**Background**

Operators of server rooms leave units of their 19-inch racks empty. Hot exhaust air then comes round through the gap to the equipment inlets, and fingers and dust get in. They need a 1U rack blank panel: a plain cover for one empty unit, which sits among silver equipment fronts and should match them.

The maker also builds heavier 1U equipment cases. Whatever fixes the panel to the rack should also serve those cases, to keep one stock. Its strength on them will be proved separately.

**Goals**

- Closed face. Centred in its unit, the panel clears its neighbours (fronts 43.66 mm high) and leaves a slit of at most 1.5 mm to each.
- A 30 N push at mid-face bends it less than 2 mm and leaves no set.
- At most 450 g, so that one person can hold it while driving screws.
- Fitted and removed from the front with a screwdriver, with the rack running and neighbours in place.
- At most 0.1 ohm from any metal part to the rack posts.
- 50,000 panels a year.

**Constraints**

- EIA-310, 19 inch, 1U: 482.6 mm wide, unit pitch 44.45 mm, post opening 450 mm.
- Post holes 465.1 ± 1.6 mm apart across the rack and 31.75 mm apart in height, for M6, 10-32 or 12-24 screws, which belong to the rack.
- At most 75 mm deep behind the front.
- The cases are 442.4 mm wide. Each side has four M4 threads, 19 and 44 mm behind the front, 12.5 mm above and below mid-height.
- Dry indoor air; no rust in service.
- The maker is a general metal-products firm with machining, welding, cutting, pressing, bending and finishing, and the usual suppliers of castings, mouldings, extrusions and fasteners.

The designer's answer:

**What the panel has to resist**

A blank carries nothing, so the push at mid-face is the load that sizes it. The flanges bear on the posts, and I treat the panel as a beam resting on the edges of the 450 mm opening. The moment is 30 × 450 / 4 = 3,375 N·mm. Clamped ends would help the middle, so this is the safe case there.

The simplest answer is a flat plate. To stay under 2 mm it needs a second moment of 136 mm⁴, which is 3.35 mm of steel at this height. That weighs about 550 g, over the limit. Aluminium needs about 4.8 mm and weighs some 270 g, so it passes. A thin folded sheet passes too, and could run straight out over the posts in one piece.

Both lose on the other demand: neither has a fixing that the equipment cases can use. The cases need a bracket that reaches from a side 442.4 mm wide to the post holes. I therefore make the panel a shallow body of the same width, with that bracket screwed to each end as an ear. This costs two more pieces, four nuts, four screws and a visible seam at each end.

**A thin face made stiff by its edges**

The body is 1.0 mm DC01 steel. A lip along the top and bottom turns the face into a channel. With lips 10 mm deep overall, the second moment is about 440 mm⁴. The push gives 3,375 × 8.0 / 440 = 61 MPa at the lip edges and bends the middle 0.6 mm. Lips of 5 mm would leave about 57 mm⁴, hence 4.8 mm of bending and some 245 MPa, well past the 140 MPa at which soft DC01 may yield.

Thicker sheet is not needed. At 1.5 mm the whole panel would weigh about 480 g. At 1.0 mm the body weighs 250 g, and 1.0 mm is also the least that the clinch nuts accept.

At each end a return folds back to carry the ear. The lips run to 0.3 mm from the returns, so the corners are nearly closed. Each corner lacks only the 1.8 × 1.8 mm where its two bends would cross, and the flat of the face stays whole.

**Getting between the posts**

The ear is an L of 2.0 mm DC01. Its leg lies on the outside of the return and its flange points outward, flush with the face. Over both legs the panel is 442.4 + 4 = 446.4 mm bare and 446.9 mm coated, in an opening of 450 mm. Even low pan heads of 2.4 mm would bring that to 451.7 mm, so the ear screws must sit flush.

An ordinary M4 countersunk head is 2.7 mm high and would come through the leg. I buy M4 × 6 screws with an undercut head, 7 mm across and 1.3 mm high. The countersink is 7.4 mm across at 90 degrees on a 4.8 mm hole. It is 1.3 mm deep and leaves a land of 0.7 mm. A 1.5 mm leg would leave only 0.2 mm.

The ear has all four holes of the case pattern. The blank uses the rear pair, 44 mm behind the face, and the front pair stays empty. The returns and legs are both 63.5 mm deep. Using the front pair would have allowed shorter returns, but the mass limit does not ask for it.

The ear is symmetric about mid-height, so the same piece turned over fits the other end.

**Threads in 1 mm sheet**

A thread cut in the return would have 1.0 / 0.7 = 1.4 pitches. A self-clinching M4 nut, pressed in from the inside, gives 2.9 mm, or 4.1 pitches. Its shank is 0.9 mm long, so it stays below the outer surface and the ear lies flat. Tightening pulls the nut harder against the sheet.

At about 1 N·m, each screw clamps with roughly 1 / (0.2 × 0.004) = 1,250 N. Each end has to pass on only 15 N of the push, so friction carries it easily. The joint closes on paint, which may settle, so the screws have a locking patch.

**Meeting the rack holes**

Round 7 mm holes, 6.84 mm after coating, would let M6 screws take only ±0.84 mm of post spacing, against the ±1.6 mm asked. The ears therefore have slots, 11.5 × 7 mm, centred on 465.1 × 31.75 mm. The metal round them is at least 2.1 mm wide, measured to the edges and to the start of the bend.

The ear's inside bend radius is 1.5 mm. On a centred panel it ends about 0.1 mm inside the post opening, so at nominal sizes the flange sits flat. A 2 mm radius would ride on the post edge.

**Paint outside, bare metal where current passes**

Silver powder coat matches the neighbours. I allow 0.08 mm a side and take it off the bare sizes. The height is 43.5 mm bare and 43.66 mm coated. The width is 482.12 mm bare and 482.6 mm finished, because the coat adds a layer at each tip and two under each ear.

Paint insulates, so earth needs its own path: body, nut, screw head, countersink, back of flange, post. I mask the nut holes and their seats, the rear countersinks and the flange backs. The ears are to be zinc plated before painting, which protects their bare places; the model gives them only paint so far.

**Making 50,000 a year**

That is 50,000 bodies and 100,000 ears, enough for progressive dies. The body die pierces the nut holes, trims the outline, folds the lips and cuts the piece off with its returns still flat. A press brake then folds the returns. All folds go the same way, which keeps the burr inside. The process asks for one thickness, one bend radius (0.8 mm inside) and nut holes well away from the bends.

The ear die pierces the slots, pierces and coins the countersinks, trims, bends and parts off. The ears are then tumbled, zinc plated and powder coated. Bodies and ears are coated in the same batch for colour.

**Putting it together**

1. Press two nuts into each return from the inside, after coating.
2. Lay an ear on one return, flange forward and outward, and start its two screws.
3. Do the same at the other end.
4. Hold both flanges in one plane and tighten.
5. Check the panel on a rack gauge and measure continuity from a nut to each flange.

**Check against the brief**

- Closed face: met. Each corner relief leaves a pinhole of about 0.8 mm, narrower than the 1.5 mm slit allowed. The four add 4 × 0.8 × 0.8 = 2.6 mm² to the 2 × 0.79 × 450 = 711 mm² of slits above and below the panel.
- Slit to neighbours: met, 0.79 mm when centred.
- 30 N push: bending met by calculation, 0.6 mm. No set: not shown, and to be tested. The middle sees only 61 MPa, but at the ends of the face, where the lips stop, the thin sheet bends alone. Fully clamped ends would put 30 × 442.4 / 8 = 1,659 N·mm there, or about 250 MPa. The real end moment has to be worked out before release; if it gives over 140 MPa, the corners must be stiffened.
- Mass: met, about 360 g of the 450 g allowed.
- Service from the front: met. Undo four rack screws and draw the panel forward 63.5 mm; the ear screws stay tight.
- Earth, 0.1 ohm: to be tested.
- Rack sizes, screws and hole spacing: met for the 482.6 mm width and for the spacing, where M6 screws can take ±(11.34 − 6) = ±5.3 mm. The slots are 6.84 mm high after coating. A flat seat on the posts is not shown: on a centred panel the ear's bend clears the post edge by only 0.1 mm, which folding tolerance can use up. The ear's inside radius must be reduced; 1.0 mm would clear by 0.6 mm.
- Depth: met, 63.5 mm against 75 mm.
- Fixing shared with the cases: met for the hole pattern; its strength there is outside this work.
- Colour match: to be tested on coated samples.
- No rust: to be tested. The masked seats round the nuts are bare steel without zinc, which relies on dry air.
- Volume: the dies suit it, but capacity for the yearly 100,000 brake folds, 200,000 nuts and 200,000 ear screws has still to be worked out.

The lips begin to yield at about 70 N, so this panel is not to be leant on, nor hung by one ear. The slots leave M6 screws 0.4 mm of height play each way, and 10-32 screws 1.0 mm. With the smaller screws the panel can drop onto its neighbour, so the installer must centre it before tightening. Sideways, an off-centre panel brings one ear's bend onto the post edge, so it needs centring that way too.

design.py (build123d, millimetres) builds the pieces and their assembly, and ends with product, the parts list, where each made piece names the folder of its shop programs. Its other words: joins: how the copies of a body hold; order: each copy with the way it comes from, and how far; stands: false if it is held, hung or bolted down; mounted: what a wall, door or bench holds; carries: the load of its use; yearly: how many are made in a year; spec: the ratings, loads, sizes and flows of such a product; tools: tool points with their payload.

FILE: design.py
"""1U blank panel for a 19-inch rack: a folded steel body between two screwed-on ears."""
from build123d import *


# Rack face to EIA-310, 19 inch, 1U
RACK_W = 482.6
RACK_PITCH_X, RACK_PITCH_Z = 465.1, 31.75
SLOT_L, SLOT_W = 11.5, 7  # for M6, 10-32 or 12-24 rack screws
COAT = 0.08  # powder, a side
HEIGHT = 43.66 - 2 * COAT
WIDTH = RACK_W - 6 * COAT  # bare: the coat adds a layer at each tip and two under each ear

# Body
BODY_W, DEPTH = 442.4, 63.5
BODY_T, BODY_R = 1, 0.8  # sheet and inside bend radius
LIP, LIP_CORNER = 10, 1
REAR_CORNER = 4
CORNER_GAP = 0.3  # between a lip's end and the return; the coat about halves it
LIP_L = BODY_W - 2 * (BODY_T + CORNER_GAP)
RELIEF = BODY_T + BODY_R  # a corner lacks only the place where its two bends would cross
RELIEF_R = 0.5  # the die also rounds the root of each relief, which is drawn sharp

# Ear
EAR_T, EAR_R = 2, 1.5  # sheet and inside bend radius
FLANGE, FLANGE_CORNER = (WIDTH - BODY_W) / 2, 3
SLOT_X = (RACK_PITCH_X - BODY_W) / 2
HOLE_PITCH = 25
SCREW_Y = 44
SPARE_Y = SCREW_Y - HOLE_PITCH  # the front pair stays empty
HOLE_ZS = (HOLE_PITCH / 2, -HOLE_PITCH / 2)
SINK_D = 7.4  # takes the head flush
HOLE_D = 4.8  # ISO 273 for M4; leaves a land under the coined countersink

# Undercut countersunk screw M4 x 6 for thin sheet, cross recess H2, with a locking patch
THREAD_D, THREAD_PITCH = 4, 0.7
SCREW_L, TIP_CHAMFER = 6, 0.4
HEAD_D = 7
HEAD_H, HEAD_RIM = 1.3, 0.2  # the head ends inside the ear, over a pitch short of the nut
NECK_D = HEAD_D - 2 * (HEAD_H - HEAD_RIM)
RECESS_D, RECESS_TIP, RECESS_DEPTH, RECESS_W = 4, 1.2, 1.7, 1

# Self-clinching nut M4
NUT_D, NUT_H = 7.9, 2
SHANK_D, SHANK_L = 5.4, 0.9  # the shank clinches in a hole of its own size


def folded(plane, points, thickness, radius):
    """Section of a sheet that lies to the left of the path round its outside."""
    with BuildSketch(plane) as section:
        with BuildLine():
            FilletPolyline(*points, radius=radius + thickness)
            offset(amount=thickness, side=Side.LEFT)
        make_face()
    return section.sketch


def make_body():
    """Origin at the middle of the face; lips and returns point to +y."""
    x, z = BODY_W / 2, HEIGHT / 2
    lips = folded(Plane.YZ, [(LIP, z), (0, z), (0, -z), (LIP, -z)], BODY_T, BODY_R)
    returns = folded(Plane.XY, [(-x, DEPTH), (-x, 0), (x, 0), (x, DEPTH)], BODY_T, BODY_R)
    with BuildPart() as body:
        # Face with its four bends, which end at the corner reliefs
        extrude(lips, amount=x - RELIEF, both=True)
        extrude(returns, amount=z - RELIEF, both=True)
        split(bisect_by=Plane.XZ.offset(-RELIEF))
        # Lips, which run on to the returns and close the corners
        with BuildSketch(Plane.XY.offset(-z), Plane.XY.offset(z - BODY_T)) as lip:
            with Locations((0, RELIEF)):
                Rectangle(LIP_L, LIP - RELIEF, align=(Align.CENTER, Align.MIN))
            fillet(lip.vertices().group_by(Axis.Y)[-1], LIP_CORNER)
            chamfer(lip.vertices().group_by(Axis.Y)[0], LIP_L / 2 - (x - RELIEF))
        extrude(amount=BODY_T)
        # Returns, with the holes for the clinch nuts
        with BuildSketch(Plane.YZ.offset(-x), Plane.YZ.offset(x - BODY_T)) as side:
            with Locations((RELIEF, 0)):
                Rectangle(DEPTH - RELIEF, HEIGHT, align=(Align.MIN, Align.CENTER))
            fillet(side.vertices().group_by(Axis.X)[-1], REAR_CORNER)
            fillet(side.vertices().group_by(Axis.X)[0], RELIEF_R)
            with Locations([(SCREW_Y, hole_z) for hole_z in HOLE_ZS]):
                Circle(SHANK_D / 2, mode=Mode.SUBTRACT)
        extrude(amount=BODY_T)
    return body.part


def make_ear():
    """Origin at mid-height where the front meets the side of the body; turned over, it is the left ear."""
    section = folded(Plane.XY, [(0, DEPTH), (0, 0), (FLANGE, 0)], EAR_T, EAR_R)
    with BuildPart() as ear:
        extrude(section, amount=HEIGHT / 2, both=True)
        fillet(ear.edges().filter_by(Axis.X).group_by(Axis.Y)[-1], REAR_CORNER)
        fillet(ear.edges().filter_by(Axis.Y).group_by(Axis.X)[-1], FLANGE_CORNER)
        # Slots on the EIA-310 holes
        with BuildSketch(Plane.XZ):
            with Locations((SLOT_X, RACK_PITCH_Z / 2), (SLOT_X, -RACK_PITCH_Z / 2)):
                SlotOverall(SLOT_L, SLOT_W)
        extrude(amount=-EAR_T, mode=Mode.SUBTRACT)
        # Countersunk holes in the leg
        with Locations(Plane.YZ.offset(EAR_T)):
            with Locations([(y, z) for y in (SPARE_Y, SCREW_Y) for z in HOLE_ZS]):
                CounterSinkHole(HOLE_D / 2, SINK_D / 2, counter_sink_angle=90)
    return ear.part


def make_screw():
    """Origin on top of the head, shank to -z."""
    with BuildPart() as screw:
        with BuildSketch(Plane.XZ):
            Polygon((0, 0), (0, -SCREW_L), (THREAD_D / 2, -SCREW_L), (THREAD_D / 2, -HEAD_H),
                    (NECK_D / 2, -HEAD_H), (HEAD_D / 2, -HEAD_RIM), (HEAD_D / 2, 0), align=None)
        revolve(axis=Axis.Z)
        chamfer(screw.edges().sort_by(Axis.Z)[0], TIP_CHAMFER)
        with BuildSketch(Plane.XZ, Plane.YZ):
            Polygon((-RECESS_D / 2, 0), (-RECESS_TIP / 2, -RECESS_DEPTH),
                    (RECESS_TIP / 2, -RECESS_DEPTH), (RECESS_D / 2, 0), align=None)
        extrude(amount=RECESS_W / 2, both=True, mode=Mode.SUBTRACT)
    return screw.part


def make_clinch_nut():
    """Body on z = 0, shank down in the sheet."""
    with BuildPart() as nut:
        Cylinder(NUT_D / 2, NUT_H, align=(Align.CENTER, Align.CENTER, Align.MIN))
        Cylinder(SHANK_D / 2, SHANK_L, align=(Align.CENTER, Align.CENTER, Align.MAX))
        Hole(THREAD_D / 2)
    return nut.part


if __name__ == "__main__":
    body, ear, screw, nut = make_body(), make_ear(), make_screw(), make_clinch_nut()
    middle = Location((0, 0, HEIGHT / 2))
    right = middle * Location((BODY_W / 2, 0, 0))
    left = middle * Location((-BODY_W / 2, 0, 0), (0, 180, 0))
    seats = [end * Location((0, SCREW_Y, z), (0, 90, 0)) for end in (right, left) for z in HOLE_ZS]
    assembly = Compound(children=[
        middle * body,  # Body-1
        right * ear,  # Ear-1
        left * ear,  # Ear-2
        *[seat * Location((0, 0, -BODY_T), (180, 0, 0)) * nut for seat in seats],  # Clinch nut
        *[seat * Location((0, 0, EAR_T)) * screw for seat in seats],  # Ear screw
    ])

product = {
    "name": "1U rack blank panel",
    "yearly": 50000,
    "pieces": {
        "Body": {"folder": "body", "material": "steel DC01", "finish": "#c8cacc paint"},
        # Earth runs from the body through nuts, screws, bare countersinks and the bare back of the flange
        "Ear": {"folder": "ear", "material": "steel DC01", "finish": "#c8cacc paint"},
        "Clinch nut": {"bought": "CLINCH M4", "finish": "zinc steel"},
        "Ear screw": {"bought": "M4x6 undercut countersunk screw, cross recess, locking patch",
                      "material": "steel", "finish": "zinc steel", "grams": 0.7,
                      "threads": [{"male": True, "d": THREAD_D, "pitch": THREAD_PITCH,
                                   "from": [0, 0, -HEAD_H], "to": [0, 0, -SCREW_L]}]},
    },
    # The nuts are clinched: sheet flows into a serrated undercut, drawn as a plain shank
    "joins": [[f"Clinch nut-{n}", "Body-1", "press"] for n in (1, 2, 3, 4)],
    "order": [
        {"put": ["Body-1"]},
        {"put": ["Clinch nut-1", "Clinch nut-2"], "from": [-1, 0, 0], "travel": 10},
        {"put": ["Clinch nut-3", "Clinch nut-4"], "from": [1, 0, 0], "travel": 10},
        {"put": ["Ear-1"], "from": [1, 0, 0], "travel": 20},
        {"put": ["Ear screw-1", "Ear screw-2"], "from": [1, 0, 0], "travel": 30},
        {"put": ["Ear-2"], "from": [-1, 0, 0], "travel": 20},
        {"put": ["Ear screw-3", "Ear screw-4"], "from": [-1, 0, 0], "travel": 30},
    ],
    "stands": False,
    "mounted": ["Ear-1", "Ear-2"],
    # A blank carries nothing and takes a light push; a lean of 70 to 100 N begins to set the lips
    "carries": [{"on": ["Body-1"], "newtons": 30, "way": [0, 1, 0]}],
    "spec": {
        "size": [WIDTH, DEPTH, HEIGHT],  # before coating
        "grams": 360,  # 250 of it in the body
        "mates": [["Ear-1", "rack 19 1U"]],
        # The four screws that a swap undoes belong to the rack
        "swap": {"pull": [0, -1, 0], "grip": "Ear-1", "tools": True},
        "loads": [{"on": "Body-1", "newtons": 30, "way": [0, 1, 0], "at": [0, 0, HEIGHT / 2]}],
    },
}
